**Background**

Builders of small model aircraft, boats and cars need a slim hobby RC servo to push and pull a control rod. The receiver commands an angle, and the servo turns an arm to it and holds it there. The maker is a plastics moulder that also assembles small electrical goods. We plan 200,000 servos a year.

**Goals**

- Travel of 90° each way from centre, and 60° in 0.11 s (545°/s) unloaded at 4.8 V.
- Stall torque of 0.255 N m at 4.8 V for a few seconds: 1.3 kg on a rod 19.5 mm from the axis. A lasting torque of 0.085 N m.
- Survive short peaks of 0.32 N m at the output.
- Stall torque against the end of travel must not damage the servo.
- The user can remove the arm with one screw and refit it in steps of 20° or less. It takes rod wire of 1.2 mm.

**Constraints**

- Mass 17 g, lead included.
- The body drops into a 31 x 12.5 mm panel opening, notched at one end for the lead. Two fixing points 36.2 mm apart take standard 4.2 mm servo grommets and 2 mm screws.
- At most 23 mm below the panel face, 20 mm above it and 46 mm over the mounting ears.
- Supply of 4.8 to 6 V from the receiver, 7.5 W at most.
- Lead of at least 150 mm with a JR-type plug: three sockets at 2.54 mm for 0.64 mm square pins, plus in the middle. Pulses of 0.5 to 2.5 ms come every 20 ms, with 1.5 ms as centre.
- Use in dusty, damp air. It need not be waterproof.
- Moulds open in a straight line, without side slides. Precision cavities hold centres to 0.03 mm and bores to 0.01 mm.

## Design

### What the rod asks of the motor

The last gear mesh decides most of this servo. A wheel that fits a 12 mm body has a pitch radius of about 4.6 mm, so stall puts 255 / 4.6 = 55 N on its teeth, and the 0.32 N m peak puts 70 N there.

A three-pole brushed motor of 10 x 8 x 15 mm runs at 19,000 rpm and stalls at 2 mN m and 1 A on 4.8 V. I count on 1.9 mN m after the drop in bridge and lead. A reduction of 201.5:1 gives 94 rpm, or 566°/s. Stall needs 255 / (1.9 x 201.5) = 67% efficiency, a little over 90% a stage, so the gears run greased.

Below, X runs from the lead end and Z up from the base.

### Fitting four reductions into 30 mm

| Choice | Alternative | Why it loses |
|---|---|---|
| Motor upright | Motor lying along the body | Its shaft would lie across the gear axes and need a right-angle gear pair |
| Four stages | Three, keeping the last pair | The other two need 8.4:1 each: 7:59 teeth at module 0.16, where 21 N acts. Even if the 2.2 mm of height saved goes into the face, root stress rises by about a sixth |
| Idlers on two pins | One axis per stage, in a row | The motor axis lands at 9.8 + 23.9 = 33.7 mm, outside the opening |
| Plastic output gear | Brass | Its 0.36 cm³ weighs 3.1 g instead of 0.5 g |
| Plain output bearings | 6 x 10 x 3 mm ball bearing | Adds about 0.7 g to a mass with no margin |

The output is at X = 9.8, the middle pin at 16.0, the far pin at 22.0 and the motor at 21.72. The first and third gears share the middle pin. A hood over the motor pinion carries the far pin, and the second wheel is dished to run over that hood.

| Stage | Teeth | Module | Face, mm | Centres, mm | Wheel torque at stall, mN m | Tooth force, N |
|---|---|---|---|---|---|---|
| 1 | 9:48 | 0.2 | 0.9 | 5.72 | 9.2 | 1.9 |
| 2 | 12:48 | 0.2 | 1.8 | 6.0 | 33 | 6.9 |
| 3 | 7:23 | 0.4 | 2.0 | 6.0 | 99 | 21.5 |
| 4 | 8:23 | 0.4 | 3.9 | 6.2 | 255 | 55 |

Every wheel stays under 9.9 mm across. Overlapping wheels stand 0.35 to 0.4 mm apart. The first centres are 0.02 mm over nominal because nylon swells in damp air.

### Keeping the output upright

The output gear turns in two plain bearings. Its 5.7 mm journal runs in the tower's bore with 0.08 mm of play. Its 3.2 mm hub runs in a cup on a post, with 0.03 mm. The tower's bore is closed all round over its upper 1.7 mm, whose middle lies 5.05 mm above that of the cup.

The mesh puts 55 x 3.9 / 5.05 = 42 N on the cup. The rod's 13 N acts 6.9 mm above the middle of the closed bore and adds 18 N. A buttress 3.6 mm wide therefore spreads the post's load across the deck, almost to the side walls. The cup is open toward the middle pin, where the wheels need the room; tooth separation pushes the gear the other way.

The middle pin spans 10 mm. The third gear's two tangential loads bend it with (55 x 7.85 + 22 x 4.55) x 2.15 / 10 = 114 N mm. That is about 670 MPa in a 1.2 mm pin, which calls for hardened steel. The far pin is of the same steel.

### Knowing the angle, and ending it

A 5 kΩ potentiometer sits on the output axis. Its flatted shaft presses into the output gear, 0.02 mm tight, so no backlash lies between gear and sensor. It turns 220°.

A lug on the gear meets the ends of a sleeve in the tower at 98° each way. That is 8° past the commanded range and 12° before the potentiometer's own ends. At stall the lug presses with 255 / 3.8 = 67 N on 1.45 mm², or 46 MPa.

### What each piece is made of

At 200,000 a year every plastic piece is injection moulded. Straight-opening moulds mean drafted walls, and screw passages cored from both ends.

| Piece | Material | What the process asks |
|---|---|---|
| Middle case, top case, bottom cover | PC-ABS | Walls about 1.1 to 1.2 mm, 0.9 mm beside wheels and motor |
| Pinion, first gear | PA6 | Thin sections round the bores |
| Second gear | Acetal | Unfilled, for its module 0.2 teeth |
| Third and output gears | PA6-GF30 | Only module 0.4 teeth, which glass-filled nylon can fill |
| Horn | PA6 | Parted at its top face |
| Control board | FR4 | Etched, placed and reflowed |

The gates of the four gears after the pinion break off in dimples, so no stub touches a thrust face.

Motor, potentiometer, pins, screws, plugged lead and its twist tie are bought. Four 1.4 x 22 mm screws pass through cover and middle case and form threads in the top case.

### Current, board and wires

The 15.9 x 9.2 mm board lies under the potentiometer, beside the motor. It carries a controller, a 3.3 V regulator and an H-bridge for the 1.25 A of a 6 V stall; these parts are specified but not drawn. The controller is specified to hold the motor to 4.8 V and to cut back a lasting stall.

Three wires go to the potentiometer and two to the motor, each about 21 mm long with a service loop. None crosses the moving joint. The cover's tongue leaves the 1.2 mm lead 0.95 mm of height, which clamps it as strain relief.

### Building and opening it

1. Press both pins into the middle case and the pinion onto the motor shaft.
2. Solder potentiometer, motor and lead to the board on the bench.
3. Glue potentiometer and motor in from below. Fold in the wires, seat the board and lay in the lead.
4. Fit the first, second and third gears with grease, then press on the output gear.
5. Lower the top case, fit the cover and drive the four screws.
6. Set centre and range, then fit the horn and its screw.

For service, the four screws free the cover, and the top case too once the horn is off. The board swings out on its loops; motor and potentiometer stay glued in.

### Against the brief

| Target | Verdict |
|---|---|
| 90° each way | Met; stops at 98° |
| 60° in 0.11 s | To be tested: 0.106 s at the motor's free speed, which leaves 4% for gear drag |
| 0.255 N m stall; 1.3 kg at 19.5 mm | To be tested: depends on 67% efficiency |
| 0.085 N m lasting | To be tested: a third of stall torque, but motor heating is unproven |
| 0.32 N m peaks | Not shown: 127 MPa at the output teeth's roots, where damp nylon takes about 110 MPa; see below |
| Stall against the end of travel | To be tested: 46 MPa on the stops; the blow of the running rotor comes on top and is still to be worked out |
| Arm | Met: one screw, 24 splines give 15° steps, 1.3 mm holes |
| 17 g | To be tested: 17 g by estimate, with no margin |
| 31 x 12.5 mm opening | Met: 30.8 x 12.14 mm at the widest places |
| Fixings | Met: 4.2 mm holes, 36.2 mm apart |
| 23 below, 20 above, 46 mm over ears | Met: 20.5, 17.2 and 41.2 mm |
| 4.8 to 6 V, 7.5 W | To be tested with the board's electronics and firmware: 4.8 V x 1 A = 4.8 W in a stall with the motor held to 4.8 V, but 7.5 W plus the logic without that limit |
| Lead, plug and pulses | Lead and plug met, about 170 mm; pulse response to be tested with the firmware |
| Dust and damp | To be tested: lips at both seams, no seals |
| 200,000 a year; straight-opening moulds | Moulds met: no side slides. Volume not shown: moulding and assembly times are still to be added up |
| Precision of centres and bores | To be tested: the gear pins' press fit is only 0.01 mm, as much as a bore may vary, so it needs to be tighter or backed by glue |

The output gear's teeth are a weak place. I estimate 101 MPa at their roots at stall and 127 MPa at 0.32 N m. Damp glass-filled nylon takes about 110 MPa, and perhaps 147 MPa in short peaks. Stall leaves under a tenth, before fatigue, and the peak is covered only if that last figure holds, so this stays open. A face of 3.9 x 127 / 110 = 4.5 mm on the last pair would bring the peak down to 110 MPa. The height allows it, but its mass must be saved elsewhere. The controller is to keep stalls short, but can't stop a blow from the rod.

A rod on the innermost hole, 7.5 mm out, pulls with 34 N at stall and loads the cup harder: it adds 46 N instead of 18 N. The strength of cup and post under that load has to be worked out before release. With the motor held, play lets the horn move about 1.9°. The potentiometer sees all of it, but the rod feels it too.

design.py (build123d, millimetres) builds the pieces and their assembly, and ends with product, the parts list, where each made piece names the folder of its shop programs. Its other words: bodies: what moves as one, the first standing still; joins: how the copies of a body hold; joints: a tree, each at 0 in the pose drawn; stops: copies that meet at the end of a range; couples: gears, screws, belts and cables; cables: drawn only; order: each copy with the way it comes from, and how far; show: about six seconds of the product at work; in_place: wound, tied or threaded where it sits; yearly: how many are made in a year; spec: the ratings, loads, sizes and flows of such a product; drives: what moves each axis; tools: tool points with their payload.

FILE: design.py
"""Slim 17 g hobby servo. Pieces are built upright: X along the case from the lead end, Y across it, Z up from the base."""
import math

from build123d import *


# Case
case_l, case_w, corner_r = 30, 12, 1.2
wall_draft = 0.5
slope = math.tan(math.radians(wall_draft))
cover_seam, deck_z = 1.8, 18.1
waist_z = (cover_seam + deck_z) / 2
flare = (deck_z - waist_z) * slope  # the middle case is this much fuller at its foot, and slimmer at its deck
wall, top_wall, floor_t, roof_t, deck_t = 1.2, 1.05, 1.1, 1.1, 1.1
thin_wall = 0.9  # over the stop lug and under the motor
deck_under = deck_z - deck_t
lip_t, lip_h, lip_play, lip_gap = 1.1, 0.8, 0.05, 7
seam_break, lead_in = 0.1, 0.3
rib_t, rib_play, inner_r, gear_room_r = 1.25, 0.1, 0.3, 5.07

# Case screws
screw_inset = 1.7  # leaves a wall that fills beside each passage
screw_d, screw_pitch, screw_l, screw_head_d, screw_head_h = 1.4, 0.5, 22, 2.7, 0.8
screw_hole_d, screw_pilot_d, boss_r = 1.5, 1.15, 1.8
screw_pilot_tops = [24.8, 24.8, 23.4, 23.4]  # cored up to the roof
screw_places = [(x, y) for x in (screw_inset, case_l - screw_inset) for y in (screw_inset - case_w / 2, case_w / 2 - screw_inset)]

# Bottom cover
notch_r, base_r = 1.55, 0.7
notch_depth = 0.8  # leaves a seat that fills under each screw head
dimple_x, dimple_d, dimple_depth, gate_pip_d = 13.3, 1.6, 0.2, 0.7
post_l, post_t = 2.4, 1.25

# Top case
roof_z, roof_r, shoulder_x, shoulder_z, shoulder_r = 26.2, 0.4, 24.6, 23.9, 3
tower_d, tower_z, hump_d, hump_z = 13.4, 30, 11, 29.4
tab_z, tab_t, tab_l, tab_w, tab_r, tab_root_r = 20.5, 1.7, 5.6, 11, 1.8, 0.4
tab_hole_d, tab_hole_out, tab_slot_w = 4.2, 3.1, 2  # takes the usual servo grommet and its 2 mm screw
neck_d, neck_z, pip_d, pip_z = 8.2, 30.8, 2.8, 30.6

# Lead exit
core_d, lead_z = 1.2, 5.1
collar_w, collar_out, collar_z = 5.4, 0.4, 6.8
exit_w, lead_pinch = 3.8, 0.25
exit_z, tongue_z = lead_z + (core_d - lead_pinch) / 2, lead_z - (core_d - lead_pinch) / 2

# Gear train: module, pinion teeth and wheel teeth of each stage from the motor on
stages = [(0.2, 9, 48), (0.2, 12, 48), (0.4, 7, 23), (0.4, 8, 23)]
# Pressure angle; in modules, the shift from wheel to pinion and the addenda of pinion and wheel; backlash in mm, taken off the wheel
tooth_forms = [(20, 0.35, 0.95, 0.9, 0.05), (20, 0.3, 1, 0.9, 0.04), (22.5, 0.35, 0.9, 0.9, 0.03), (22.5, 0.1, 1, 0.75, 0.03)]
tip_plays = [0.4, 0.25, 0.25, 0.25]  # in modules; the first stage has the deep roots of fine-pitch gears (DIN 58400)
centres = [m * (small + large) / 2 for m, small, large in stages]
ratios = [large / small for m, small, large in stages]
output_x = 9.8
middle_x = output_x + centres[3]
far_x = middle_x + centres[2]
swell_room = 0.02  # the nylon pinion and first wheel are drawn dry, and grow in room air
motor_x = middle_x + centres[0] + swell_room

# Heights in the gear box. Gears, spline and seats are precision moulded: centres and heights to 0.03, bores on ground core pins to 0.01
end_float, wheel_gap, gear_gap, pad_h, pad_w = 0.05, 0.4, 0.2, 0.1, 0.4
faces = [0.9, 1.8, 2, 3.9]
hood_d, hood_under, hood_z, hood_gap, pinion_room_d = 5.2, 19.3, 20.4, 0.15, 3.4
dish_d, dish_depth = 6.2, 1
first_z = deck_z + pad_h + end_float
second_z = hood_z + pad_h + end_float - dish_depth
third_z = second_z + faces[1] + wheel_gap
output_z = third_z + faces[2] + wheel_gap - end_float
first_top, second_top, third_top = third_z - end_float, output_z - 2 * end_float, output_z + faces[3] + 2 * end_float

# Gear pins: pressed into the middle case, a slip fit in the top case
middle_pin_d, middle_pin_l, middle_pin_z = 1.2, 14, 15.9
far_pin_d, far_pin_l, far_pin_z = 0.8, 5.5, 19.7
pin_play, pin_grip, pin_seat_play, pin_float, pin_boss_d, pin_lead_in, seat_lead_in = 0.03, 0.01, 0.01, 0.1, 2.6, 0.15, 0.25

# The gears' gates break off in dimples; the thin first wheel also has a trough in the deck under its gate
gate_d, gate_well_d, gate_well_depth = 0.7, 1.3, 0.3
first_gate, second_gate, third_gate, output_gate = (1.9, 0), (3.7, 206), (1.9, 0), (3.15, 0)  # radius, angle
trough_d, trough_depth = 5.6, 0.2

# Output gear and its two plain bearings: the journal in the top case, the hub in a cup on the post
journal_d, journal_play, thrust_d = 5.7, 0.08, 8
gear_hub_d, cup_h, post_d, post_bore_d, post_rib_l = 3.2, 1.6, 5.2, 1.9, 4.8
buttress_w, buttress_gap, buttress_core_d, buttress_core_pitch = 3.6, 0.3, 1.1, 6.4
groove_w, groove_depth = 1.1, 2
lug_r, lug_half, stop_r, stop_angle = 4.7, 12, 5.8, 30
horn_pilot_d, horn_pilot_depth = 1.75, 5.8
travel, overtravel = 90, 8
ceiling_z = tower_z - thin_wall
sleeve_z = output_z + faces[3] + pad_h + 2 * end_float

# Output spline: 5.5 mm servo spline
spline_d, spline_z = 5.5, 34.8
spline_teeth, spline_depth, spline_l, spline_play, spline_lead_in = 24, 0.3, 3.5, 0.02, 0.4

# Horn
hub_d, horn_top, arm_t, arm_l, arm_root_w, arm_tip_w, arm_tip_r = 8.5, 37.7, 1.7, 22.5, 7.6, 4.8, 2
horn_z, arm_blend_r = spline_z - spline_l, 0.8
horn_web, horn_recess_d, horn_hole_d = 1.1, 5, 2.2
link_d, link_reach, link_pitch, link_holes = 1.3, 19.5, 3, 5
horn_screw_d, horn_screw_l, horn_screw_head_d, horn_screw_head_h = 2, 6, 3.8, 1.65

# Motor and pinion
motor_d, motor_flats, motor_l, motor_boss_d, motor_boss_h, motor_pilot_h = 10, 8, 15, 4, 0.5, 0.4
motor_shaft_d, motor_shaft_flat, motor_shaft_l, motor_tag_x, motor_tag_y = 1, 0.8, 2.1, -2.2, 2.6
armature_d, armature_l, armature_core_d, armature_slot, commutator_d, air_gap, motor_end_t = 6.4, 8, 3, 1, 2, 0.2, 1.5
motor_rib_z, motor_room, seat_play = 6, 0.15, 0.04
pinion_z, pinion_l, pinion_hub_d, pinion_hub_l, pinion_grip = 17.5, 1.65, 2.6, 0.55, 0.02

# Potentiometer
pot_d, pot_flats, pot_h, pot_back_t, pot_bush_d, pot_bush_h = 9.6, 8.4, 4, 1, 3, 0.6
pot_shaft_d, pot_shaft_flat, pot_key_l, key_grip, pot_rib_pitch = 1.5, 1.1, 3.7, 0.02, 3.4
pot_tag_x, pot_tag_drop, wiper_d, wiper_t = 3, 1, 6.6, 1.9
tag_t, tag_w, tag_l, unit_play = 0.2, 0.9, 1.4, 0.02

# Control board
board_x0, board_x1, board_w, board_t, board_z = 1.5, 17.4, 9.2, 1, 8.8
board_neck_x, board_neck_w, board_r, board_play = 3.6, 5, 0.8, 0.1
wire_d, wire_bend_r, wire_hole_d, lead_hole_d = 0.5, 1.5, 0.5, 0.7
pot_loop_x, pot_loop_z, motor_loop_x = 3.1, 14.9, 11.5  # centres of the wires' service loops
pot_pads = [(2.6, y) for y in (-1.4, 0, 1.4)]
lead_pads = [(5.2, y) for y in (-1.9, 0, 1.9)]
motor_pads = [(15.6, y) for y in (-motor_tag_y, motor_tag_y)]

# Plug: JR servo plug, three sockets at 2.54 mm for 0.64 mm square pins
plug_l, plug_w, plug_t, plug_pitch, plug_pin, plug_back, plug_step, plug_bevel = 14, 7.9, 2.6, 2.54, 0.64, 5, 0.15, 0.6
contact_w, contact_l, contact_from, latch_l, latch_window, latch_slit = 1.6, 11, 2, 4, 2, 0.25
plug_at, plug_angle = (-12.2, 16.3), -73.5

# Twist tie
tie_w, tie_t, tie_wire_d, tie_span, tie_h, tie_r = 3.2, 0.15, 0.5, 6.8, 4.4, 1.2
tie_tail = [(0, 0.3), (-1.2, 0.9), (-2, 0.2), (-1.6, -1.2), (-0.5, -2.8)]
tie_at, tie_angle = (-15.85, 30.5, 3.7), 7


def polar(r, angle):
    return r * math.cos(math.radians(angle)), r * math.sin(math.radians(angle))


def level(z):
    return Plane.XY.offset(z)


def outline(inset):
    """The case in plan, less an inset all round."""
    with BuildSketch() as plan:
        with Locations((case_l / 2, 0)):
            RectangleRounded(case_l - 2 * inset, case_w - 2 * inset, max(corner_r - inset, inner_r))
    return plan.sketch


def corners(r):
    """The four corners of the case in plan, each reaching r past its screw."""
    with BuildSketch() as plan:
        for x, y in screw_places:
            with Locations((x + math.copysign(r, x - case_l / 2), y + math.copysign(r, y))):
                RectangleRounded(4 * r, 4 * r, r)
    return plan.sketch


def room(inset, boss):
    """The inside of the case in plan, between the walls and the corner bosses."""
    with BuildSketch() as plan:
        add(outline(inset))
        add(corners(boss), mode=Mode.SUBTRACT)
    return plan.sketch


def flatted(d, flats, turn=0):
    """A circle with two flats, which run along X unless turned."""
    with BuildSketch() as plan:
        Circle(d / 2)
        Rectangle(2 * d, flats, rotation=turn, mode=Mode.INTERSECT)
    return plan.sketch


def keyed(d, flat):
    """A circle with one flat."""
    with BuildSketch() as plan:
        Circle(d / 2)
        with Locations((flat - d / 2, 0)):
            Rectangle(d, d, align=(Align.MIN, Align.CENTER), mode=Mode.SUBTRACT)
    return plan.sketch


def sector(r0, r1, start, end):
    """Part of a ring between two angles."""
    with BuildSketch() as plan:
        with BuildLine():
            CenterArc((0, 0), r0, start, end - start)
            CenterArc((0, 0), r1, start, end - start)
            Line(polar(r0, start), polar(r1, start))
            Line(polar(r0, end), polar(r1, end))
        make_face()
    return plan.sketch


def turned(profile):
    """A solid of revolution about Z through points (radius, z), closed along the axis."""
    with BuildPart(mode=Mode.PRIVATE) as body:
        with BuildSketch(Plane.XZ):
            Polygon((0, profile[0][1]), *profile, (0, profile[-1][1]), align=None)
        revolve(axis=Axis.Z)
    return body.part


def drafted(plan, amount, angle):
    """A level sketch drawn up, or down if amount is negative, its sides leaning in by the draft angle."""
    with BuildPart(mode=Mode.PRIVATE) as body:
        for face in plan.faces():
            with BuildPart() as prism:
                extrude(face, amount=abs(amount), dir=(0, 0, math.copysign(1, amount)))
                sides = prism.faces() - prism.faces().filter_by(Plane.XY)
                draft(sides, Plane((0, 0, face.center().Z), z_dir=(0, 0, amount)), angle)
    return body.part


def rounded_end(body, way):
    """A body with the edges of its top (1) or bottom (-1) rounded, for the inside corners of a moulding."""
    return body.fillet(inner_r, body.faces().sort_by(Axis.Z)[-1 if way > 0 else 0].edges())


def cored_hole(d, mouth, bottom, lead, lean=0):
    """A hole from z = mouth to z = bottom, with a lead-in; a deep one narrows by lean for each millimetre."""
    return turned([(d / 2 + lead, mouth), (d / 2, mouth + math.copysign(lead, bottom - mouth)), (d / 2 - lean * abs(bottom - mouth), bottom)])


def gate_well(gate, depth):
    """The dimple round a gear's gate, in its underside."""
    with BuildPart(mode=Mode.PRIVATE) as well:
        with Locations(polar(*gate)):
            Cone(gate_well_d / 2, gate_well_d / 2 - depth / 4, depth, align=(Align.CENTER, Align.CENTER, Align.MIN))
    return well.part


def teeth(module, count, pressure_angle, profile_shift, addendum, dedendum, backlash, phase):
    """An involute gear in plan, with round roots; phase is the first tooth's place, in pitches."""
    alpha, pitch_r = math.radians(pressure_angle), module * count / 2
    base_r = pitch_r * math.cos(alpha)
    root_r, tip_r = pitch_r + module * (profile_shift - dedendum), pitch_r + module * (profile_shift + addendum)
    foot_r = max(base_r, root_r + 0.3 * module)
    thickness = module * (math.pi / 2 + 2 * profile_shift * math.tan(alpha)) - backlash

    def half(r):
        roll = math.acos(base_r / r)
        return math.degrees(thickness / (2 * pitch_r) + math.tan(alpha) - alpha - math.tan(roll) + roll)

    flank, step = (foot_r, (foot_r + tip_r) / 2, tip_r), 360 / count
    with BuildSketch() as plan:
        with BuildLine():
            for k in range(count):
                at = (k + phase) * step
                ThreePointArc(*[polar(r, at - half(r)) for r in flank])
                ThreePointArc(polar(tip_r, at - half(tip_r)), polar(tip_r, at), polar(tip_r, at + half(tip_r)))
                ThreePointArc(*[polar(r, at + half(r)) for r in flank])
                ThreePointArc(polar(foot_r, at + half(foot_r)), polar(root_r, at + step / 2), polar(foot_r, at + step - half(foot_r)))
        make_face()
    return plan.sketch


def pinion_teeth(stage):
    """One tooth lies on the line of centres, in a gap of its wheel."""
    (module, count, _), (angle, shift, addendum, wheel_addendum, _) = stages[stage], tooth_forms[stage]
    return teeth(module, count, angle, shift, addendum, wheel_addendum + tip_plays[stage], 0, count / 2)


def wheel_teeth(stage):
    (module, _, count), (angle, shift, pinion_addendum, addendum, backlash) = stages[stage], tooth_forms[stage]
    return teeth(module, count, angle, -shift, addendum, pinion_addendum + tip_plays[stage], backlash, 0.5)


def wheel_r(stage):
    (module, _, count), (_, shift, _, addendum, _) = stages[stage], tooth_forms[stage]
    return module * (count / 2 + addendum - shift)


def serration(d):
    """The output spline in plan."""
    step = 360 / spline_teeth
    tooth = [(d / 2 - spline_depth, -0.4), (d / 2, -0.1), (d / 2, 0.1), (d / 2 - spline_depth, 0.4)]
    with BuildSketch() as plan:
        Polygon(*[polar(r, (k + part) * step) for k in range(spline_teeth) for r, part in tooth], align=None)
    return plan.sketch


def make_top_case():
    far_end = case_l + 1
    fall = (roof_z - shoulder_z) / (case_l - shoulder_x)
    sides = drafted(level(tab_z) * outline(0), neck_z - tab_z, wall_draft)
    with BuildPart() as inside:
        with BuildSketch(Plane.XZ):
            Polygon((0, deck_z), (far_end, deck_z), (far_end, shoulder_z - fall - roof_t), (shoulder_x, roof_z - roof_t), (0, roof_z - roof_t), align=None)
        extrude(amount=case_w / 2, both=True)
        for x, d, z in ((output_x, tower_d, tower_z), (middle_x, hump_d, hump_z)):
            with BuildSketch(level(roof_z - roof_t), mode=Mode.PRIVATE) as plan:
                with Locations((x, 0)):
                    Circle(d / 2 - roof_t)
            add(rounded_end(drafted(plan.sketch, z - roof_z, 1), 1))
        with BuildSketch(level(deck_z), mode=Mode.PRIVATE) as plan:
            add(room(top_wall, boss_r))
        add(drafted(plan.sketch, tower_z - deck_z, wall_draft), mode=Mode.INTERSECT)

    with BuildPart() as top_case:
        # Roof with its sloped shoulder
        with BuildSketch(Plane.XZ) as side:
            Polygon((-1, tab_z), (far_end, tab_z), (far_end, shoulder_z - fall), (shoulder_x, roof_z), (-1, roof_z), align=None)
            fillet(side.vertices().group_by(Axis.Y)[-1].sort_by(Axis.X)[-1], shoulder_r)
        extrude(amount=case_w, both=True)
        add(sides, mode=Mode.INTERSECT)
        fillet([e for e in top_case.edges() if e.bounding_box().min.Z > tab_z + 1 and abs(e.center().Y) + abs(e.center().X - shoulder_x) > 2], roof_r)
        # Tower and hump, trimmed by the drafted sides
        for x, d, z in ((output_x, tower_d, tower_z), (middle_x, hump_d, hump_z)):
            with BuildPart() as drum:
                with BuildSketch(level(roof_z - roof_t), mode=Mode.PRIVATE) as plan:
                    with Locations((x, 0)):
                        Circle(d / 2)
                add(drafted(plan.sketch, z - roof_z + roof_t, 1))
                add(sides, mode=Mode.INTERSECT)
                fillet(drum.faces().sort_by(Axis.Z)[-1].edges(), roof_r)
        # Skirt under the parting line
        with BuildSketch(level(deck_z)):
            add(outline(0))
        extrude(amount=tab_z - deck_z)
        chamfer(top_case.faces().sort_by(Axis.Z)[0].edges(), seam_break)
        # Slotted mounting tabs
        with BuildSketch(level(tab_z), mode=Mode.PRIVATE) as plan:
            with Locations((case_l / 2, 0)):
                RectangleRounded(case_l + 2 * tab_l, tab_w, tab_r)
                with GridLocations(case_l + 2 * tab_hole_out, 0, 2, 1):
                    Circle(tab_hole_d / 2, mode=Mode.SUBTRACT)
                with GridLocations(case_l + 2 * tab_l, 0, 2, 1):
                    Rectangle(2 * (tab_l - tab_hole_out), tab_slot_w, mode=Mode.SUBTRACT)
        add(drafted(plan.sketch, tab_t, 1))
        roots = top_case.edges().filter_by(Axis.Y).filter_by_position(Axis.Z, tab_z + tab_t - 0.01, tab_z + tab_t + 0.01)
        fillet([e for e in roots if e.length > tab_w / 2], inner_r)
        # Blends under the tabs
        with BuildSketch(Plane.XZ):
            with Locations((case_l / 2, tab_z)):
                Rectangle(case_l + 2 * tab_root_r, tab_root_r, align=(Align.CENTER, Align.MAX))
            with Locations((-tab_root_r, tab_z - tab_root_r), (case_l + tab_root_r, tab_z - tab_root_r)):
                Circle(tab_root_r, mode=Mode.SUBTRACT)
        extrude(amount=case_w / 2 - corner_r, both=True)
        # Bearing neck and the pip over the middle pin
        for x, d, z0, z1 in ((output_x, neck_d, tower_z, neck_z), (middle_x, pip_d, hump_z, pip_z)):
            with BuildSketch(level(z0), mode=Mode.PRIVATE) as plan:
                with Locations((x, 0)):
                    Circle(d / 2)
            add(drafted(plan.sketch, z1 - z0, 5))
        add(inside.part, mode=Mode.SUBTRACT)
        # The side walls are scalloped beside the large wheels
        for x, z in ((output_x, output_z + faces[3]), (middle_x, third_z + faces[2]), (far_x, second_z + faces[1])):
            with Locations((x, 0)):
                add(turned([(gear_room_r, deck_z), (gear_room_r - (z - deck_z) * slope, z + gear_gap)]), mode=Mode.SUBTRACT)
        # Track of the stop lug
        with Locations((output_x, 0)):
            add(turned([(lug_r + pad_h, sleeve_z), (lug_r + pad_h, ceiling_z)]), mode=Mode.SUBTRACT)
        # Seats for the two gear pins
        for x, d, z0, z1, end in ((middle_x, middle_pin_d, tower_z - roof_t, third_top, middle_pin_z + middle_pin_l), (far_x, far_pin_d, roof_z - roof_t, second_top, far_pin_z + far_pin_l)):
            mouth = z1 + 2 * end_float
            with BuildSketch(level(z0), mode=Mode.PRIVATE) as plan:
                with Locations((x, 0)):
                    Circle(pin_boss_d / 2)
            add(drafted(plan.sketch, mouth - z0, 5))
            with Locations((x, 0)):
                add(cored_hole(d + pin_seat_play, mouth, end + pin_float, seat_lead_in), mode=Mode.SUBTRACT)
        # Open thrust sleeve whose two ends stop the lug past the travel, and the output's upper bearing
        with BuildSketch(level(ceiling_z)):
            edge = 180 - travel - overtravel - lug_half
            with Locations((output_x, 0)):
                add(sector(journal_d / 2, thrust_d / 2, -edge, edge))
                for start in (edge - stop_angle, -edge):
                    add(sector(journal_d / 2, stop_r, start, start + stop_angle))
        extrude(amount=sleeve_z - ceiling_z)
        with Locations((output_x, 0)):
            add(cored_hole(journal_d + journal_play, sleeve_z, neck_z, pin_lead_in), mode=Mode.SUBTRACT)
        # Pilot holes for the case screws
        for place, top in zip(screw_places, screw_pilot_tops):
            with Locations(place):
                add(cored_hole(screw_pilot_d, deck_z, top, pin_lead_in, slope), mode=Mode.SUBTRACT)
    return top_case.part


def make_middle_case():
    board_top = board_z + board_t
    side_y = case_w / 2 - wall / 2
    with BuildPart() as middle_case:
        with BuildSketch(level(cover_seam), mode=Mode.PRIVATE) as plan:
            add(outline(-flare))
        add(drafted(plan.sketch, deck_z - cover_seam, wall_draft))
        # Collar round the lead
        with BuildSketch(level(cover_seam), mode=Mode.PRIVATE) as plan:
            Rectangle(2 * (collar_out + flare), collar_w)
        add(drafted(plan.sketch, collar_z - cover_seam, wall_draft))
        with BuildSketch(level(cover_seam), mode=Mode.PRIVATE) as plan:
            add(room(wall - flare, boss_r - flare))
        add(rounded_end(drafted(plan.sketch, deck_under - cover_seam, wall_draft), 1), mode=Mode.SUBTRACT)
        with BuildSketch(level(cover_seam), mode=Mode.PRIVATE) as plan:
            Rectangle(4 * wall, exit_w)
        add(drafted(plan.sketch, exit_z - cover_seam, wall_draft), mode=Mode.SUBTRACT)
        mouth = middle_case.edges().filter_by(Axis.Y).filter_by_position(Axis.Z, exit_z - 0.01, exit_z + 0.01).sort_by(Axis.X)[0]
        fillet(mouth, collar_out)
        # The side walls are scalloped to take the motor's round sides
        with Locations((motor_x, 0)):
            r = motor_d / 2 + seat_play
            add(turned([(r + (deck_under - cover_seam) * slope, cover_seam), (r, deck_under)]), mode=Mode.SUBTRACT)
        # Ribs that key the potentiometer, and the partition that keys the motor; the board lies against their ends
        with BuildSketch(level(deck_under), mode=Mode.PRIVATE) as plan:
            with Locations((output_x, 0)):
                with GridLocations(pot_rib_pitch, 0, 2, 1):
                    Rectangle(rib_t, 2 * side_y)
                Rectangle(pot_d, pot_flats + rib_play, mode=Mode.SUBTRACT)
            with Locations((motor_x - (motor_flats + rib_play) / 2, 0)):
                Rectangle(rib_t, 2 * side_y, align=(Align.MAX, Align.CENTER))
        add(drafted(plan.sketch, board_top - deck_under, wall_draft))
        # Rib behind the motor's other flat, with a lead-in
        with BuildSketch(level(deck_under), mode=Mode.PRIVATE) as plan:
            with Locations((case_l - wall / 2, 0)):
                Rectangle(case_l - wall / 2 - motor_x - (motor_flats + rib_play) / 2, rib_t, align=(Align.MAX, Align.CENTER))
        add(drafted(plan.sketch, motor_rib_z - deck_under, wall_draft))
        chamfer(middle_case.edges().filter_by_position(Axis.Z, motor_rib_z - 0.01, motor_rib_z + 0.01).sort_by(Axis.X)[0], lead_in)
        # Boss under the middle pin
        with BuildSketch(level(deck_under), mode=Mode.PRIVATE) as plan:
            with Locations((middle_x, 0)):
                Circle(pin_boss_d / 2)
        add(drafted(plan.sketch, middle_pin_z - deck_t - deck_under, 1))
        # Lip for the top case, left out beside the first gear
        with BuildSketch(level(deck_z), mode=Mode.PRIVATE) as plan:
            add(room(top_wall + lip_play, boss_r + lip_play))
            add(room(top_wall + lip_play + lip_t, boss_r + lip_play + lip_t), mode=Mode.SUBTRACT)
            with Locations((middle_x, 0)):
                Rectangle(lip_gap, case_w, mode=Mode.SUBTRACT)
        add(drafted(plan.sketch, lip_h, 5))
        # Hood over the pinion, which carries the far pin
        with BuildSketch(level(deck_z), mode=Mode.PRIVATE) as plan:
            with Locations((motor_x, 0)):
                Circle(hood_d / 2)
            with Locations((middle_x, 0)):
                Circle(wheel_r(0) + hood_gap, mode=Mode.SUBTRACT)
        add(drafted(plan.sketch, hood_z - deck_z, wall_draft))
        # Ribbed post, open toward the first and third wheels; its cup is the output's lower bearing and takes its thrust
        with BuildSketch(level(deck_z), mode=Mode.PRIVATE) as plan:
            with Locations((output_x, 0)):
                Circle(post_d / 2)
            with Locations((middle_x, 0)):
                Circle(wheel_r(0) + gear_gap, mode=Mode.SUBTRACT)
        add(drafted(plan.sketch, output_z + cup_h - deck_z, wall_draft))
        # A cored buttress carries the cup's side load to both side walls
        with BuildSketch(level(deck_z), mode=Mode.PRIVATE) as plan:
            with Locations((output_x, 0)):
                RectangleRounded(buttress_w, 2 * post_rib_l, inner_r)
                Rectangle(post_rib_l, rib_t, align=(Align.MAX, Align.CENTER))
                with GridLocations(0, buttress_core_pitch, 1, 2):
                    Circle(buttress_core_d / 2, mode=Mode.SUBTRACT)
            with Locations((middle_x, 0)):
                Circle(wheel_r(0) + gear_gap, mode=Mode.SUBTRACT)
        add(drafted(plan.sketch, output_z - buttress_gap - deck_z, wall_draft))
        with Locations((output_x, 0)):
            add(cored_hole(gear_hub_d + pin_play, output_z + cup_h, output_z - end_float, pin_lead_in), mode=Mode.SUBTRACT)
        with BuildSketch(level(output_z), mode=Mode.PRIVATE) as plan:
            with Locations((output_x + post_bore_d / 2, 0)):
                SlotCenterToCenter(post_bore_d, post_bore_d + 2 * (output_z - deck_z) * slope)
        add(drafted(plan.sketch, deck_z - output_z, wall_draft), mode=Mode.SUBTRACT)
        # Trough under the first gear's gate, thrust pads and seats of the gear pins
        with BuildSketch(level(deck_z)):
            with Locations((middle_x, 0)):
                Circle(trough_d / 2)
                Circle(middle_pin_d / 2 + pad_w, mode=Mode.SUBTRACT)
        extrude(amount=-trough_depth, mode=Mode.SUBTRACT)
        for x, z, d, bottom in ((middle_x, deck_z, middle_pin_d, middle_pin_z), (far_x, hood_z, far_pin_d, far_pin_z)):
            with Locations((x, 0, z)):
                Cylinder(d / 2 + pad_w, pad_h, align=(Align.CENTER, Align.CENTER, Align.MIN))
            with Locations((x, 0)):
                add(cored_hole(d - pin_grip, z + pad_h, bottom, pad_h), mode=Mode.SUBTRACT)
        # Pilots of the motor and the potentiometer
        for x, boss, h, d, top in ((motor_x, motor_boss_d, motor_pilot_h, pinion_room_d, hood_under), (output_x, pot_bush_d, pot_bush_h, pot_shaft_d + gear_gap, deck_z)):
            r, step = (boss + seat_play) / 2, deck_under + h + end_float
            with Locations((x, 0)):
                add(turned([(r + pin_lead_in, deck_under), (r, deck_under + pin_lead_in), (r, step), (d / 2, step), (d / 2, top)]), mode=Mode.SUBTRACT)
        # Screw passages, cored from both ends
        with Locations(*screw_places):
            add(turned([(screw_hole_d / 2 + flare, cover_seam), (screw_hole_d / 2, waist_z), (screw_hole_d / 2 + flare, deck_z)]), mode=Mode.SUBTRACT)
    return middle_case.part


def make_bottom_cover():
    lip_inset, lip_boss = wall - flare + lip_play, boss_r - flare + lip_play
    with BuildPart() as cover:
        with BuildSketch(level(cover_seam), mode=Mode.PRIVATE) as plan:
            add(outline(-flare))
        add(drafted(plan.sketch, -cover_seam, 1))
        fillet(cover.faces().sort_by(Axis.Z)[0].edges(), base_r)
        chamfer(cover.faces().sort_by(Axis.Z)[-1].edges(), seam_break)
        # Foot of the collar
        with BuildSketch(level(cover_seam), mode=Mode.PRIVATE) as plan:
            with Locations((-collar_out - flare, 0)):
                Rectangle(collar_out + wall, collar_w, align=(Align.MIN, Align.CENTER))
        add(drafted(plan.sketch, -cover_seam, 1))
        fillet(cover.edges().filter_by(Axis.Y).group_by(Axis.Z)[0].sort_by(Axis.X)[0], base_r)
        # Corner notches for the screw heads, and the dimple round the gate
        with BuildSketch(mode=Mode.PRIVATE) as plan:
            add(corners(notch_r))
        add(drafted(plan.sketch, notch_depth, 1), mode=Mode.SUBTRACT)
        with BuildSketch():
            with Locations((dimple_x, 0)):
                Circle(dimple_d / 2)
                Circle(gate_pip_d / 2, mode=Mode.SUBTRACT)
        extrude(amount=dimple_depth, mode=Mode.SUBTRACT)
        # Lip and hollow
        with BuildSketch(level(cover_seam), mode=Mode.PRIVATE) as plan:
            add(room(lip_inset, lip_boss))
        add(drafted(plan.sketch, lip_h, 5))
        with BuildSketch(level(cover_seam + lip_h), mode=Mode.PRIVATE) as plan:
            add(room(lip_inset + lip_t, lip_boss + lip_t))
        add(rounded_end(drafted(plan.sketch, floor_t - cover_seam - lip_h, 1), -1), mode=Mode.SUBTRACT)
        # Room for the motor's end, and pockets under its tags for their solder
        with BuildSketch(level(cover_seam + lip_h), mode=Mode.PRIVATE) as plan:
            with Locations((motor_x, 0)):
                add(flatted(motor_d + 2 * motor_room, motor_flats + 2 * motor_room, 90))
            fillet([v for v in plan.vertices() if abs(v.Y) > 1], corner_r)
        add(rounded_end(drafted(plan.sketch, floor_t - cover_seam - lip_h, 1), -1), mode=Mode.SUBTRACT)
        with BuildSketch(level(floor_t)):
            with Locations(*[(motor_x + motor_tag_x, y) for _, y in motor_pads]):
                SlotOverall(2 * tag_l, 2 * tag_w)
        extrude(amount=thin_wall - floor_t, mode=Mode.SUBTRACT)
        with Locations((motor_x, 0, cover_seam)):
            Box(motor_flats, case_w, lip_h, align=(Align.CENTER, Align.CENTER, Align.MIN), mode=Mode.SUBTRACT)
        # Tongue that pinches the lead in its notch
        with BuildSketch(level(cover_seam), mode=Mode.PRIVATE) as plan:
            with Locations((-collar_out - flare, 0)):
                Rectangle(collar_out + flare + lip_inset + lip_t / 2, exit_w - 2 * lip_play, align=(Align.MIN, Align.CENTER))
        add(drafted(plan.sketch, tongue_z - cover_seam, 1))
        # Posts under the board
        with BuildSketch(level(floor_t), mode=Mode.PRIVATE) as plan:
            with Locations((output_x, 0)):
                with GridLocations(0, case_w - 2 * (wall + lip_play) - post_t, 1, 2):
                    Rectangle(post_l, post_t)
        add(drafted(plan.sketch, board_z - board_play - floor_t, wall_draft))
        with Locations(*screw_places):
            Cylinder(screw_hole_d / 2, 2 * cover_seam, mode=Mode.SUBTRACT)
    return cover.part


def compound_gear(stage, height, pin_d, gate, well_depth, dish=0):
    """The wheel of one stage and the pinion of the next in one moulding; a dish under the wheel clears the hood."""
    with BuildPart() as gear:
        extrude(wheel_teeth(stage), amount=faces[stage])
        extrude(pinion_teeth(stage + 1), amount=height - pad_h)
        # A plain land takes the thrust off the ends of the teeth
        Cylinder(pin_d / 2 + pad_w, height, align=(Align.CENTER, Align.CENTER, Align.MIN))
        if dish:
            add(turned([(dish_d / 2 + inner_r, 0), (dish_d / 2, dish)]), mode=Mode.SUBTRACT)
        add(cored_hole(pin_d + pin_play, dish, height, pin_lead_in), mode=Mode.SUBTRACT)
        add(gate_well(gate, well_depth), mode=Mode.SUBTRACT)
    return gear.part


def make_first_gear():
    return compound_gear(0, first_top - first_z, middle_pin_d, first_gate, trough_depth)


def make_second_gear():
    return compound_gear(1, second_top - second_z, far_pin_d, second_gate, gate_well_depth, dish_depth)


def make_third_gear():
    return compound_gear(2, third_top - third_z, middle_pin_d, third_gate, gate_well_depth)


def make_output_gear():
    land, lug, journal, top = faces[3] + pad_h, ceiling_z - 2 * end_float - output_z, horn_z - gear_gap - output_z, spline_z - output_z
    with BuildPart() as gear:
        extrude(wheel_teeth(3), amount=faces[3])
        # Stop lug, thrust land and journal
        extrude(sector(spline_d / 2, lug_r, 180 - lug_half, 180 + lug_half), amount=lug)
        add(turned([(thrust_d / 2, 0), (thrust_d / 2, land), (journal_d / 2, land), (journal_d / 2, journal - pin_lead_in), (journal_d / 2 - pin_lead_in, journal)]))
        # Spline with a lead-in
        with BuildPart():
            extrude(serration(spline_d), amount=top)
            add(turned([(spline_d, 0), (spline_d, top - spline_d / 2 - spline_lead_in), (spline_d / 2 - spline_lead_in, top)]), mode=Mode.INTERSECT)
        # Groove for the post's cup, round the hub that runs in it
        hub_r = gear_hub_d / 2
        with BuildSketch(Plane.XZ) as groove:
            Polygon((hub_r - seam_break, 0), (hub_r + groove_w + seam_break, 0), (hub_r + groove_w, groove_depth), (hub_r, groove_depth), (hub_r, seam_break), align=None)
            fillet(groove.vertices().group_by(Axis.Y)[-1], inner_r)
        revolve(axis=Axis.Z, mode=Mode.SUBTRACT)
        add(gate_well(output_gate, gate_well_depth), mode=Mode.SUBTRACT)
        # Pocket that grips the potentiometer's flat, pilot for the horn screw
        extrude(keyed(pot_shaft_d - key_grip, pot_shaft_flat - key_grip), amount=pot_key_l + gear_gap, mode=Mode.SUBTRACT)
        add(turned([(pot_shaft_d / 2 + pin_lead_in, 0), (pot_shaft_d / 2 - lead_in, pin_lead_in + lead_in)]), mode=Mode.SUBTRACT)
        add(cored_hole(horn_pilot_d, top, top - horn_pilot_depth, lead_in, slope), mode=Mode.SUBTRACT)
    return gear.part


def make_horn():
    top = horn_top - horn_z
    with BuildPart() as horn:
        with BuildSketch(level(top), mode=Mode.PRIVATE) as arm:
            Polygon((0, -arm_root_w / 2), (arm_l, -arm_tip_w / 2), (arm_l, arm_tip_w / 2), (0, arm_root_w / 2), align=None)
            fillet(arm.vertices().group_by(Axis.X)[-1], arm_tip_r)
        add(drafted(arm.sketch, -arm_t, 1))
        with BuildSketch(level(top), mode=Mode.PRIVATE) as plan:
            Circle(hub_d / 2)
        add(drafted(plan.sketch, -top, wall_draft))
        fillet(horn.faces().sort_by(Axis.Z)[0].edges(), lead_in)
        root = horn.edges().filter_by(GeomType.CIRCLE).filter_by_position(Axis.Z, top - arm_t - 0.01, top - arm_t + 0.01)
        fillet([e for e in root if e.radius > arm_root_w / 2], arm_blend_r)
        # Splined socket, screw seat and linkage holes
        extrude(serration(spline_d + spline_play), amount=spline_l, mode=Mode.SUBTRACT)
        add(turned([(spline_d / 2 + seam_break, 0), (spline_d / 2 - spline_lead_in, spline_lead_in + seam_break)]), mode=Mode.SUBTRACT)
        with Locations((0, 0, top)):
            CounterBoreHole(horn_hole_d / 2, horn_recess_d / 2, top - spline_l - horn_web)
        with Locations(*[(link_reach - k * link_pitch, 0, top) for k in range(link_holes)]):
            Hole(link_d / 2)
    return horn.part


def make_pinion():
    with BuildPart() as pinion:
        with BuildSketch():
            Circle(pinion_hub_d / 2)
        extrude(amount=pinion_hub_l)
        extrude(pinion_teeth(0), amount=pinion_l)
        # D bore for the motor's flat, with a lead-in
        extrude(keyed(motor_shaft_d - pinion_grip, motor_shaft_flat - pinion_grip), amount=pinion_l, mode=Mode.SUBTRACT)
        add(turned([(motor_shaft_d / 2 + pin_lead_in, 0), (motor_shaft_d / 2 - lead_in, pin_lead_in + lead_in)]), mode=Mode.SUBTRACT)
    return pinion.part


def make_board():
    with BuildPart() as board:
        with BuildSketch() as plan:
            with Locations((board_neck_x, 0)):
                Rectangle(board_x1 - board_neck_x, board_w, align=(Align.MIN, Align.CENTER))
                Rectangle(board_neck_x - board_x0, board_neck_w, align=(Align.MAX, Align.CENTER))
            fillet(plan.vertices(), board_r)
            with Locations(*pot_pads, *motor_pads):
                Circle(wire_hole_d / 2, mode=Mode.SUBTRACT)
            with Locations(*lead_pads):
                Circle(lead_hole_d / 2, mode=Mode.SUBTRACT)
        extrude(amount=board_t)
    return board.part


def make_motor():
    """Can, bearing bosses and two solder tags; the front face is z = 0."""
    with BuildPart() as motor:
        extrude(flatted(motor_d, motor_flats, 90), amount=-motor_l)
        fillet(motor.faces().sort_by(Axis.Z)[-1].edges(), lead_in)
        add(turned([(motor_boss_d / 2, -motor_l - motor_boss_h), (motor_boss_d / 2, motor_pilot_h)]))
        with Locations((motor_tag_x, 0, -motor_l)):
            with GridLocations(0, 2 * motor_tag_y, 1, 2):
                Box(tag_l, tag_w, motor_boss_h - tag_t / 2, align=(Align.CENTER, Align.CENTER, Align.MAX))
        add(turned([(motor_shaft_d / 2 + unit_play, -motor_l), (motor_shaft_d / 2 + unit_play, motor_pilot_h)]), mode=Mode.SUBTRACT)
        add(turned([(armature_d / 2 + air_gap, motor_end_t - motor_l), (armature_d / 2 + air_gap, -motor_end_t)]), mode=Mode.SUBTRACT)
    return motor.part


def make_motor_rotor():
    """Three-pole armature, commutator and shaft, flatted where the pinion sits."""
    front, key_z = -motor_end_t - end_float, pinion_z - deck_under
    with BuildPart() as rotor:
        with BuildSketch(level(front - motor_end_t / 2)):
            Circle(armature_d / 2)
            with PolarLocations(armature_core_d / 2, 3):
                Rectangle(armature_d, armature_slot, align=(Align.MIN, Align.CENTER), mode=Mode.SUBTRACT)
        extrude(amount=-armature_l)
        add(turned([(commutator_d / 2, motor_end_t + end_float - motor_l), (commutator_d / 2, front)]))
        add(turned([(motor_shaft_d / 2, end_float - motor_l), (motor_shaft_d / 2, key_z)]))
        with BuildSketch(level(key_z)):
            add(keyed(motor_shaft_d, motor_shaft_flat))
        extrude(amount=motor_shaft_l - key_z)
        chamfer(rotor.faces().sort_by(Axis.Z)[-1].edges(), seam_break)
    return rotor.part


def make_potentiometer():
    """Body, bush and three tags; the mounting face is z = 0."""
    with BuildPart() as pot:
        extrude(flatted(pot_d, pot_flats), amount=-pot_h)
        chamfer(pot.faces().sort_by(Axis.Z)[-1].edges(), lead_in)
        add(turned([(pot_bush_d / 2, 0), (pot_bush_d / 2, pot_bush_h)]))
        with Locations(*[(pot_tag_x, y, -pot_h) for _, y in pot_pads]):
            Box(tag_t, tag_w, pot_tag_drop + wire_d / 2, align=(Align.CENTER, Align.CENTER, Align.MAX))
        add(turned([(pot_shaft_d / 2 + unit_play, pot_back_t - pot_h), (pot_shaft_d / 2 + unit_play, pot_bush_h)]), mode=Mode.SUBTRACT)
        add(turned([(wiper_d / 2 + air_gap, pot_back_t - pot_h), (wiper_d / 2 + air_gap, pot_back_t + wiper_t + 2 * end_float - pot_h)]), mode=Mode.SUBTRACT)
    return pot.part


def make_potentiometer_shaft():
    """Wiper carrier and shaft, flatted from a little under the output gear, whose thrust goes to the post."""
    back, key_z = pot_back_t + end_float - pot_h, output_z - gear_gap - deck_under
    with BuildPart() as shaft:
        add(turned([(wiper_d / 2, back), (wiper_d / 2, back + wiper_t), (pot_shaft_d / 2, back + wiper_t), (pot_shaft_d / 2, key_z)]))
        with BuildSketch(level(key_z)):
            add(keyed(pot_shaft_d, pot_shaft_flat))
        extrude(amount=gear_gap + pot_key_l)
        chamfer(shaft.faces().sort_by(Axis.Z)[-1].edges(), pin_lead_in)
    return shaft.part


def gear_pin(d, length):
    with BuildPart() as pin:
        Cylinder(d / 2, length, align=(Align.CENTER, Align.CENTER, Align.MIN))
        chamfer(pin.edges().filter_by(GeomType.CIRCLE), d / 20)
    return pin.part


def make_middle_pin():
    return gear_pin(middle_pin_d, middle_pin_l)


def make_far_pin():
    return gear_pin(far_pin_d, far_pin_l)


def tapping_screw(d, length, head_d, head_h):
    """Pan head with a cross recess; the bearing face is z = 0."""
    with BuildPart() as screw:
        add(turned([(0.1 * d, -length), (d / 2, 0.8 * d - length), (d / 2, 0), (head_d / 2, 0), (head_d / 2, head_h)]))
        fillet(screw.faces().sort_by(Axis.Z)[-1].edges(), head_h / 2)
        for plane in (Plane.XZ, Plane.YZ):
            with BuildSketch(plane):
                Polygon((-0.3 * head_d, head_h), (-0.1 * head_d, head_h / 4), (0.1 * head_d, head_h / 4), (0.3 * head_d, head_h), align=None)
            extrude(amount=d / 8, both=True, mode=Mode.SUBTRACT)
    return screw.part


def make_case_screw():
    return tapping_screw(screw_d, screw_l, screw_head_d, screw_head_h)


def make_horn_screw():
    return tapping_screw(horn_screw_d, horn_screw_l, horn_screw_head_d, horn_screw_head_h)


def make_plug():
    """The housing, standing on edge; the wires enter at x = 0."""
    along = (Align.MIN, Align.CENTER, Align.CENTER)
    with BuildPart() as plug:
        Box(plug_l, plug_t, plug_w, align=along)
        # The nose is a little slimmer than the grip, and has two keying bevels
        with BuildSketch(Plane.YZ.offset(plug_back)):
            Rectangle(plug_t, plug_w)
            Rectangle(plug_t, plug_w - 2 * plug_step, mode=Mode.SUBTRACT)
            with Locations((-plug_t / 2, -plug_w / 2), (-plug_t / 2, plug_w / 2)):
                RegularPolygon(plug_bevel, 4)
        extrude(amount=plug_l - plug_back, mode=Mode.SUBTRACT)
        with Locations(*[(0, 0, k * plug_pitch) for k in (-1, 0, 1)]):
            Box(contact_from + contact_l, contact_w, contact_w, align=along, mode=Mode.SUBTRACT)
            Box(plug_l, 1.5 * plug_pin, 1.5 * plug_pin, align=along, mode=Mode.SUBTRACT)
            # A latch finger and its window over each contact
            with Locations((plug_back + latch_l, plug_t / 2, 0)):
                Box(latch_window, plug_t - contact_w, contact_w, align=along, mode=Mode.SUBTRACT)
            with Locations(*[(plug_back, plug_t / 2, k * (contact_w - latch_slit) / 2) for k in (-1, 1)]):
                Box(latch_l, plug_t - contact_w, latch_slit, align=along, mode=Mode.SUBTRACT)
        # Lead-ins at the three mouths
        with BuildSketch(Plane.YZ.offset(plug_l)):
            with GridLocations(0, plug_pitch, 1, 3):
                Rectangle(contact_w, contact_w)
        extrude(amount=-lead_in, taper=45, mode=Mode.SUBTRACT)
    return plug.part


def make_plug_contact():
    along = (Align.MIN, Align.CENTER, Align.CENTER)
    with BuildPart() as contact:
        Box(contact_l, contact_w, contact_w, align=along)
        with Locations((contact_l / 2, 0, 0)):
            Box(contact_l / 2, plug_pin, plug_pin, align=along, mode=Mode.SUBTRACT)
    return contact.part


def make_twist_tie():
    """A foil band with a wire along its middle, round the folded lead; the twisted ends are one turned-back tail"""
    with BuildPart() as tie:
        for t, w in ((tie_t, tie_w), (tie_wire_d, tie_wire_d)):
            with BuildSketch(Plane.XZ):
                RectangleRounded(tie_span + 2 * t, tie_h + 2 * t, tie_r + t)
                RectangleRounded(tie_span, tie_h, tie_r, mode=Mode.SUBTRACT)
            extrude(amount=w / 2, both=True)
        left = -tie_span / 2 - tie_t / 2
        with BuildSketch(level(-tie_w / 4)):
            with BuildLine():
                Spline(*[(left + x, y) for x, y in tie_tail])
            trace(line_width=tie_wire_d)
        extrude(amount=tie_w / 2)
    return tie.part


axis_z = case_w / 2 + flare
lying = Pos(0, 0, axis_z) * Rot(-90, 0, 0)
plug_place = Pos(*plug_at, plug_w / 2) * Rot(0, 0, plug_angle)
up, down = [0, 1, 0], [0, -1, 0]


def spot(x, y, z):
    """A point of the upright servo, in the product's frame."""
    return [x, z, axis_z - y]


def cable(d, finish, points, first, last):
    """A cable through points, leaving the first and reaching the last in the given directions."""
    chords = [Vector(*q) - Vector(*p) for p, q in zip(points, points[1:])]
    ways = [Vector(*first), *[a / a.length ** 2 + b / b.length ** 2 for a, b in zip(chords, chords[1:])], Vector(*last)]
    return {"d": d, "finish": finish, "through": [["case", list(p), list(w.normalized())] for p, w in zip(points, ways)]}


# The folded lead: x, y and z of its middle core, and how far the ribbon leans from upright toward +x at its foot
folds = [(-3.2, 7.1, 5.8, 0), (-6.3, 11.4, 5.4, 0), (-10.5, 19.2, 4.6, 10), (-13.1, 26, 3.9, 30), (-13.9, 31.5, 3.8, 35), (-14.1, 37, 3.5, 30),
         (-13.8, 43.5, 3, 15), (-15.3, 48.2, 2.8, 5), (-18.9, 50, 2.8, 0), (-22, 47.6, 2.8, -5), (-22, 42.5, 2.9, -10), (-19.4, 36, 3.4, -5),
         (-18.3, 31, 3.7, 10), (-18.2, 24, 3.5, 35), (-18.9, 17.5, 2.8, 30), (-18.9, 13.2, 2.2, 20), (-16.7, 11.2, 1.9, 10), (-14.6, 13.6, 2, 20),
         (-14.6, 18.5, 2.7, 25), (-16, 25.5, 3.6, 25), (-16.8, 31.5, 3.8, 20), (-18.1, 36.3, 3.4, 0), (-20.7, 42.8, 2.9, -10), (-20.9, 46.9, 2.8, -5),
         (-18.9, 48.7, 2.8, 0), (-16.3, 47.4, 2.8, 5), (-15.1, 43.3, 3, 15), (-15.3, 37, 3.5, 25), (-15.3, 31.5, 3.8, 25), (-14.6, 25.5, 3.9, 20)]


def lead_core(k, finish):
    """Core k of the lead (1 is uppermost), from its pad on the board to its contact in the plug."""
    pad_x, pad_y = lead_pads[1 - k]
    inside = [spot(pad_x, pad_y, board_z), *[spot(x, -k * core_d, lead_z) for x in (wall + core_d / 4, wall, 0)]]
    folded = [(x - k * core_d * math.sin(math.radians(lean)), y, z + k * core_d * math.cos(math.radians(lean))) for x, y, z, lean in folds]
    in_plug = [tuple((plug_place * Pos(x, 0, k * plug_pitch)).position) for x in (-0.5, contact_from)]
    return cable(core_d, finish, inside + folded + in_plug, down, [*polar(1, plug_angle), 0])


def inner_wire(finish, y, way):
    """A wire in the plane at y, through points (x, z, heading in degrees from +X toward +Z)."""
    return {"d": wire_d, "finish": finish, "through": [["case", spot(x, y, z), [*polar(1, heading), 0]] for x, z, heading in way]}


def pot_wire(pad, finish):
    """From its tag, under the potentiometer, up beside it in a service loop, and down to the board."""
    (x, y), r, z = pad, wire_bend_r, deck_under - pot_h - pot_tag_drop
    rise, fall = pot_loop_x + r, pot_loop_x - r
    return inner_wire(finish, y, [(output_x + pot_tag_x - tag_t / 2, z, 180), (rise + r, z, 180), (rise, z + r, 90), (rise, pot_loop_z, 90),
                                  (pot_loop_x, pot_loop_z + r, 180), (fall, pot_loop_z, 270), (fall, z + r, 270), (x, board_z + board_t, 270)])


def motor_wire(pad, finish):
    """From its tag, along the cover, back in a service loop, and up to the board."""
    (x, y), r, z = pad, wire_bend_r + wire_d, deck_under - motor_l - motor_boss_h / 2
    return inner_wire(finish, y, [(motor_x + motor_tag_x - tag_l / 2, z, 180), (motor_loop_x, z, 180), (motor_loop_x - r, z + r, 90), (motor_loop_x, z + 2 * r, 0),
                                  (x - r, z + 2 * r, 0), (x, z + 3 * r, 90), (x, board_z, 90)])

if __name__ == "__main__":
    case_screw, plug_contact = make_case_screw(), make_plug_contact()
    assembly = Compound(children=[
        lying * make_middle_case(),  # Middle case-1
        lying * make_top_case(),  # Top case-1
        lying * make_bottom_cover(),  # Bottom cover-1
        *[lying * Pos(x, y, notch_depth) * Rot(180, 0, 0) * case_screw for x, y in screw_places],  # Case screw
        lying * Pos(motor_x, 0, deck_under) * make_motor(),  # Motor-1
        lying * Pos(motor_x, 0, deck_under) * make_motor_rotor(),  # Motor rotor-1
        lying * Pos(motor_x, 0, pinion_z) * make_pinion(),  # Pinion-1
        lying * Pos(middle_x, 0, middle_pin_z) * make_middle_pin(),  # Middle pin-1
        lying * Pos(far_x, 0, far_pin_z) * make_far_pin(),  # Far pin-1
        lying * Pos(middle_x, 0, first_z) * make_first_gear(),  # First gear-1
        lying * Pos(far_x, 0, second_z) * make_second_gear(),  # Second gear-1
        lying * Pos(middle_x, 0, third_z) * make_third_gear(),  # Third gear-1
        lying * Pos(output_x, 0, output_z) * make_output_gear(),  # Output gear-1
        lying * Pos(output_x, 0, deck_under) * make_potentiometer(),  # Potentiometer-1
        lying * Pos(output_x, 0, deck_under) * make_potentiometer_shaft(),  # Potentiometer shaft-1
        lying * Pos(0, 0, board_z) * make_board(),  # Control board-1
        lying * Pos(output_x, 0, horn_z) * make_horn(),  # Horn-1
        lying * Pos(output_x, 0, spline_z + horn_web) * make_horn_screw(),  # Horn screw-1
        plug_place * make_plug(),  # Plug-1
        *[plug_place * Pos(contact_from, 0, k * plug_pitch) * plug_contact for k in (-1, 0, 1)],  # Plug contact
        Pos(*tie_at) * Rot(0, 0, tie_angle) * make_twist_tie(),  # Twist tie-1
    ])

motor_name = "brushed DC motor M20, 10 x 8 x 15, 1 mm D shaft, 3-pole, metal brushes, 4.8 V, 19000 rpm, stall 2 mN m at 1 A"
pot_name = "servo potentiometer 5k linear, carbon track, 220 deg, 1.5 mm D shaft"
plug_name = "servo plug JR, 3-way, 2.54 mm pitch, 6 V 3 A, crimped on the lead"
case_screws = [f"Case screw-{k + 1}" for k in range(len(screw_places))]
plug_contacts = ["Plug contact-1", "Plug contact-2", "Plug contact-3"]
stall_torque, proof_torque = 0.255, 0.32
link_hole = spot(output_x + link_reach, 0, horn_top - arm_t / 2)

product = {
    "name": "Slim 17 g hobby servo",
    "yearly": 200000,
    "pieces": {
        "Middle case": {"folder": "middle_case", "material": "PC-ABS", "finish": "#2a2c2e plastic"},
        "Top case": {"folder": "top_case", "material": "PC-ABS", "finish": "#2a2c2e plastic"},
        "Bottom cover": {"folder": "bottom_cover", "material": "PC-ABS", "finish": "#2a2c2e plastic"},
        "Pinion": {"folder": "pinion", "material": "PA6", "finish": "white plastic"},
        "First gear": {"folder": "first_gear", "material": "PA6", "finish": "white plastic"},
        "Second gear": {"folder": "second_gear", "material": "acetal (POM)", "finish": "white plastic"},
        "Third gear": {"folder": "third_gear", "material": "PA6-GF30", "finish": "white plastic"},
        "Output gear": {"folder": "output_gear", "material": "PA6-GF30", "finish": "white plastic"},
        "Horn": {"folder": "horn", "material": "PA6", "finish": "white plastic"},
        "Control board": {"folder": "control_board", "material": "FR4", "finish": "green plastic"},
        "Case screw": {"bought": f"thread-forming screw for plastics {screw_d} x {screw_l}, low pan head, cross recess", "material": "steel", "finish": "blackened steel",
                       "threads": [{"male": True, "d": screw_d, "pitch": -screw_pitch, "from": [0, 0, 0], "to": [0, 0, -screw_l]}]},
        "Horn screw": {"bought": f"TAPPING {horn_screw_d}x{horn_screw_l}", "finish": "blackened steel"},
        "Middle pin": {"bought": f"hardened dowel pin {middle_pin_d} x {middle_pin_l}, ground, 60 HRC", "material": "bearing steel 100Cr6", "finish": "steel", "grams": 0.12},
        "Far pin": {"bought": f"hardened dowel pin {far_pin_d} x {far_pin_l}, ground, 60 HRC", "material": "bearing steel 100Cr6", "finish": "steel", "grams": 0.02},
        "Motor": {"bought": motor_name, "material": "steel", "finish": "zinc steel", "grams": 4},
        "Motor rotor": {"bought": motor_name, "material": "steel", "finish": "steel", "grams": 1.45},
        "Potentiometer": {"bought": pot_name, "material": "PBT-GF30", "finish": "dark green plastic", "grams": 0.8},
        "Potentiometer shaft": {"bought": pot_name, "material": "steel", "finish": "steel", "grams": 0.2},
        "Plug": {"bought": plug_name, "material": "PA6", "finish": "black plastic", "grams": 0.25},
        "Plug contact": {"bought": plug_name, "material": "phosphor bronze", "finish": "gold", "grams": 0.07},
        "Twist tie": {"bought": f"twist tie, gold foil on soft wire, {tie_w} x 40", "material": "steel", "finish": "gold", "grams": 0.1},
    },
    "bodies": {
        "case": ["Middle case-1"],
        "output": ["Output gear-1", "Potentiometer shaft-1", "Horn-1", "Horn screw-1"],
        "third gear": ["Third gear-1"],
        "second gear": ["Second gear-1"],
        "first gear": ["First gear-1"],
        "rotor": ["Motor rotor-1", "Pinion-1"],
    },
    # The board is shut in between ribs and posts.
    # The pinion's torque goes through the shaft's flat, and the hood keeps it on.
    "joins": [
        ["Pinion-1", "Motor rotor-1", "press"],
        ["Output gear-1", "Potentiometer shaft-1", "press"],
        ["Middle pin-1", "Middle case-1", "press"],
        ["Far pin-1", "Middle case-1", "press"],
        ["Motor-1", "Middle case-1", "glue"],
        ["Potentiometer-1", "Middle case-1", "glue"],
    ],
    "joints": [
        {"name": "output", "type": "hinge", "on": "case", "moves": "output", "at": spot(output_x, 0, tower_z), "axis": down, "range": [-travel, travel]},
        {"name": "third gear", "type": "hinge", "on": "case", "moves": "third gear", "at": spot(middle_x, 0, third_z), "axis": down},
        {"name": "second gear", "type": "hinge", "on": "case", "moves": "second gear", "at": spot(far_x, 0, second_z), "axis": down},
        {"name": "first gear", "type": "hinge", "on": "case", "moves": "first gear", "at": spot(middle_x, 0, first_z), "axis": down},
        {"name": "rotor", "type": "hinge", "on": "case", "moves": "rotor", "at": spot(motor_x, 0, deck_under), "axis": down},
    ],
    "couples": [
        {"follows": "third gear", "drive": "output", "ratio": -ratios[3], "between": ["Third gear-1", "Output gear-1"]},
        {"follows": "second gear", "drive": "third gear", "ratio": -ratios[2], "between": ["Second gear-1", "Third gear-1"]},
        {"follows": "first gear", "drive": "second gear", "ratio": -ratios[1], "between": ["First gear-1", "Second gear-1"]},
        {"follows": "rotor", "drive": "first gear", "ratio": -ratios[0], "between": ["Pinion-1", "First gear-1"]},
    ],
    "stops": [{"joint": "output", "at": end, "between": ["Output gear-1", "Top case-1"]} for end in (-travel - overtravel, travel + overtravel)],
    # The controller holds the motor to 4.8 V on a higher supply.
    # With the motor held, bearing play and backlash let the horn move 1.9 deg, all of it seen by the potentiometer.
    "drives": [{"joint": "output", "by": ["Motor-1", "Motor rotor-1"], "rated": 0.085, "peak": stall_torque, "speed": 545, "brake": False}],
    "tools": [{"on": "Horn-1", "at": link_hole, "payload_kg": 1.3}],
    # Supply: 4.8 to 6 V from the receiver, 1 to 1.25 A at stall; plug (3 A) and lead (26 AWG) to J1: orange pulse, red plus, brown ground.
    # Logic: 3.3 V, 3 mA, from the regulator U2, for the controller U1 and the potentiometer.
    # Motor: H-bridge Q1 to Q4 (5 A), one diagonal at a time and cut back by U1 in a stall, J2, two wires of 30 AWG, 21 long.
    # Potentiometer: 3.3 V, wiper to U1's position input, and ground, RV1, three wires of 30 AWG, 21 long.
    # There is no brake, fan or stop button: without pulses or supply the motor is not driven.
    # The cover's tongue squeezes the lead by a fifth in its notch, as strain relief.
    "cables": [
        lead_core(1, "#e8703f plastic"), lead_core(0, "#d42a35 plastic"), lead_core(-1, "#6b4a3e plastic"),
        *[pot_wire(pad, finish) for pad, finish in zip(pot_pads, ("red plastic", "yellow plastic", "black plastic"))],
        *[motor_wire(pad, finish) for pad, finish in zip(motor_pads, ("red plastic", "black plastic"))],
    ],
    "order": [
        {"put": ["Middle case-1"]},
        {"put": ["Middle pin-1", "Far pin-1"], "from": up, "travel": 12},
        # Potentiometer, motor and lead are soldered to the board on the bench; the service loops let it hang 8 outside the case while they go in
        {"put": ["Potentiometer-1", "Potentiometer shaft-1"], "from": down, "travel": 30},
        {"group": "motor", "steps": [{"put": ["Motor-1", "Motor rotor-1"]}, {"put": ["Pinion-1"], "from": up, "travel": 5}]},
        {"put": ["@motor"], "from": down, "travel": 22},
        # The board folds its wires in; the plug, which hangs on it, has a step of its own
        {"put": ["Control board-1"], "from": down, "travel": 12},
        {"put": ["Plug-1", *plug_contacts], "from": [0, 0, 1], "travel": 15},
        # Pins, cup, journal, the potentiometer's flat and all teeth get 0.1 g of plastic-safe grease (PAO with PTFE, NLGI 1) as the gears go on
        {"put": ["First gear-1"], "from": up, "travel": 14},
        {"put": ["Second gear-1"], "from": up, "travel": 12},
        {"put": ["Third gear-1"], "from": up, "travel": 10},
        {"put": ["Output gear-1"], "from": up, "travel": 8},
        {"put": ["Top case-1"], "from": up, "travel": 20},
        {"put": ["Bottom cover-1"], "from": down, "travel": 12},
        {"put": case_screws, "from": down, "travel": 26},
        {"put": ["Horn-1"], "from": up, "travel": 8},
        {"put": ["Horn screw-1"], "from": up, "travel": 10},
        {"put": ["Twist tie-1"], "in_place": "tied"},
    ],
    "show": [
        {"move": {"output": travel}, "seconds": 1.2},
        {"move": {"output": 30}, "seconds": 0.9},
        {"move": {"output": 60}, "seconds": 0.7},
        {"move": {"output": -8}, "seconds": 1.1},
        {"move": {"output": travel}, "seconds": 1.1},
        {"move": {"output": 0}, "seconds": 1},
    ],
    "spec": {
        "grams": 17, "volts": 6, "watts": 7.5,  # the mass includes about 2 g of lead
        "loads": [{"joint": "output", "newton_metres": proof_torque}, {"on": "Horn-1", "newtons": 1000 * proof_torque / link_reach, "way": [0, 0, -1], "at": link_hole}],
        "mates": [["Top case-1", f"holes {case_l + 2 * tab_hole_out:.1f}"]],
    },
}
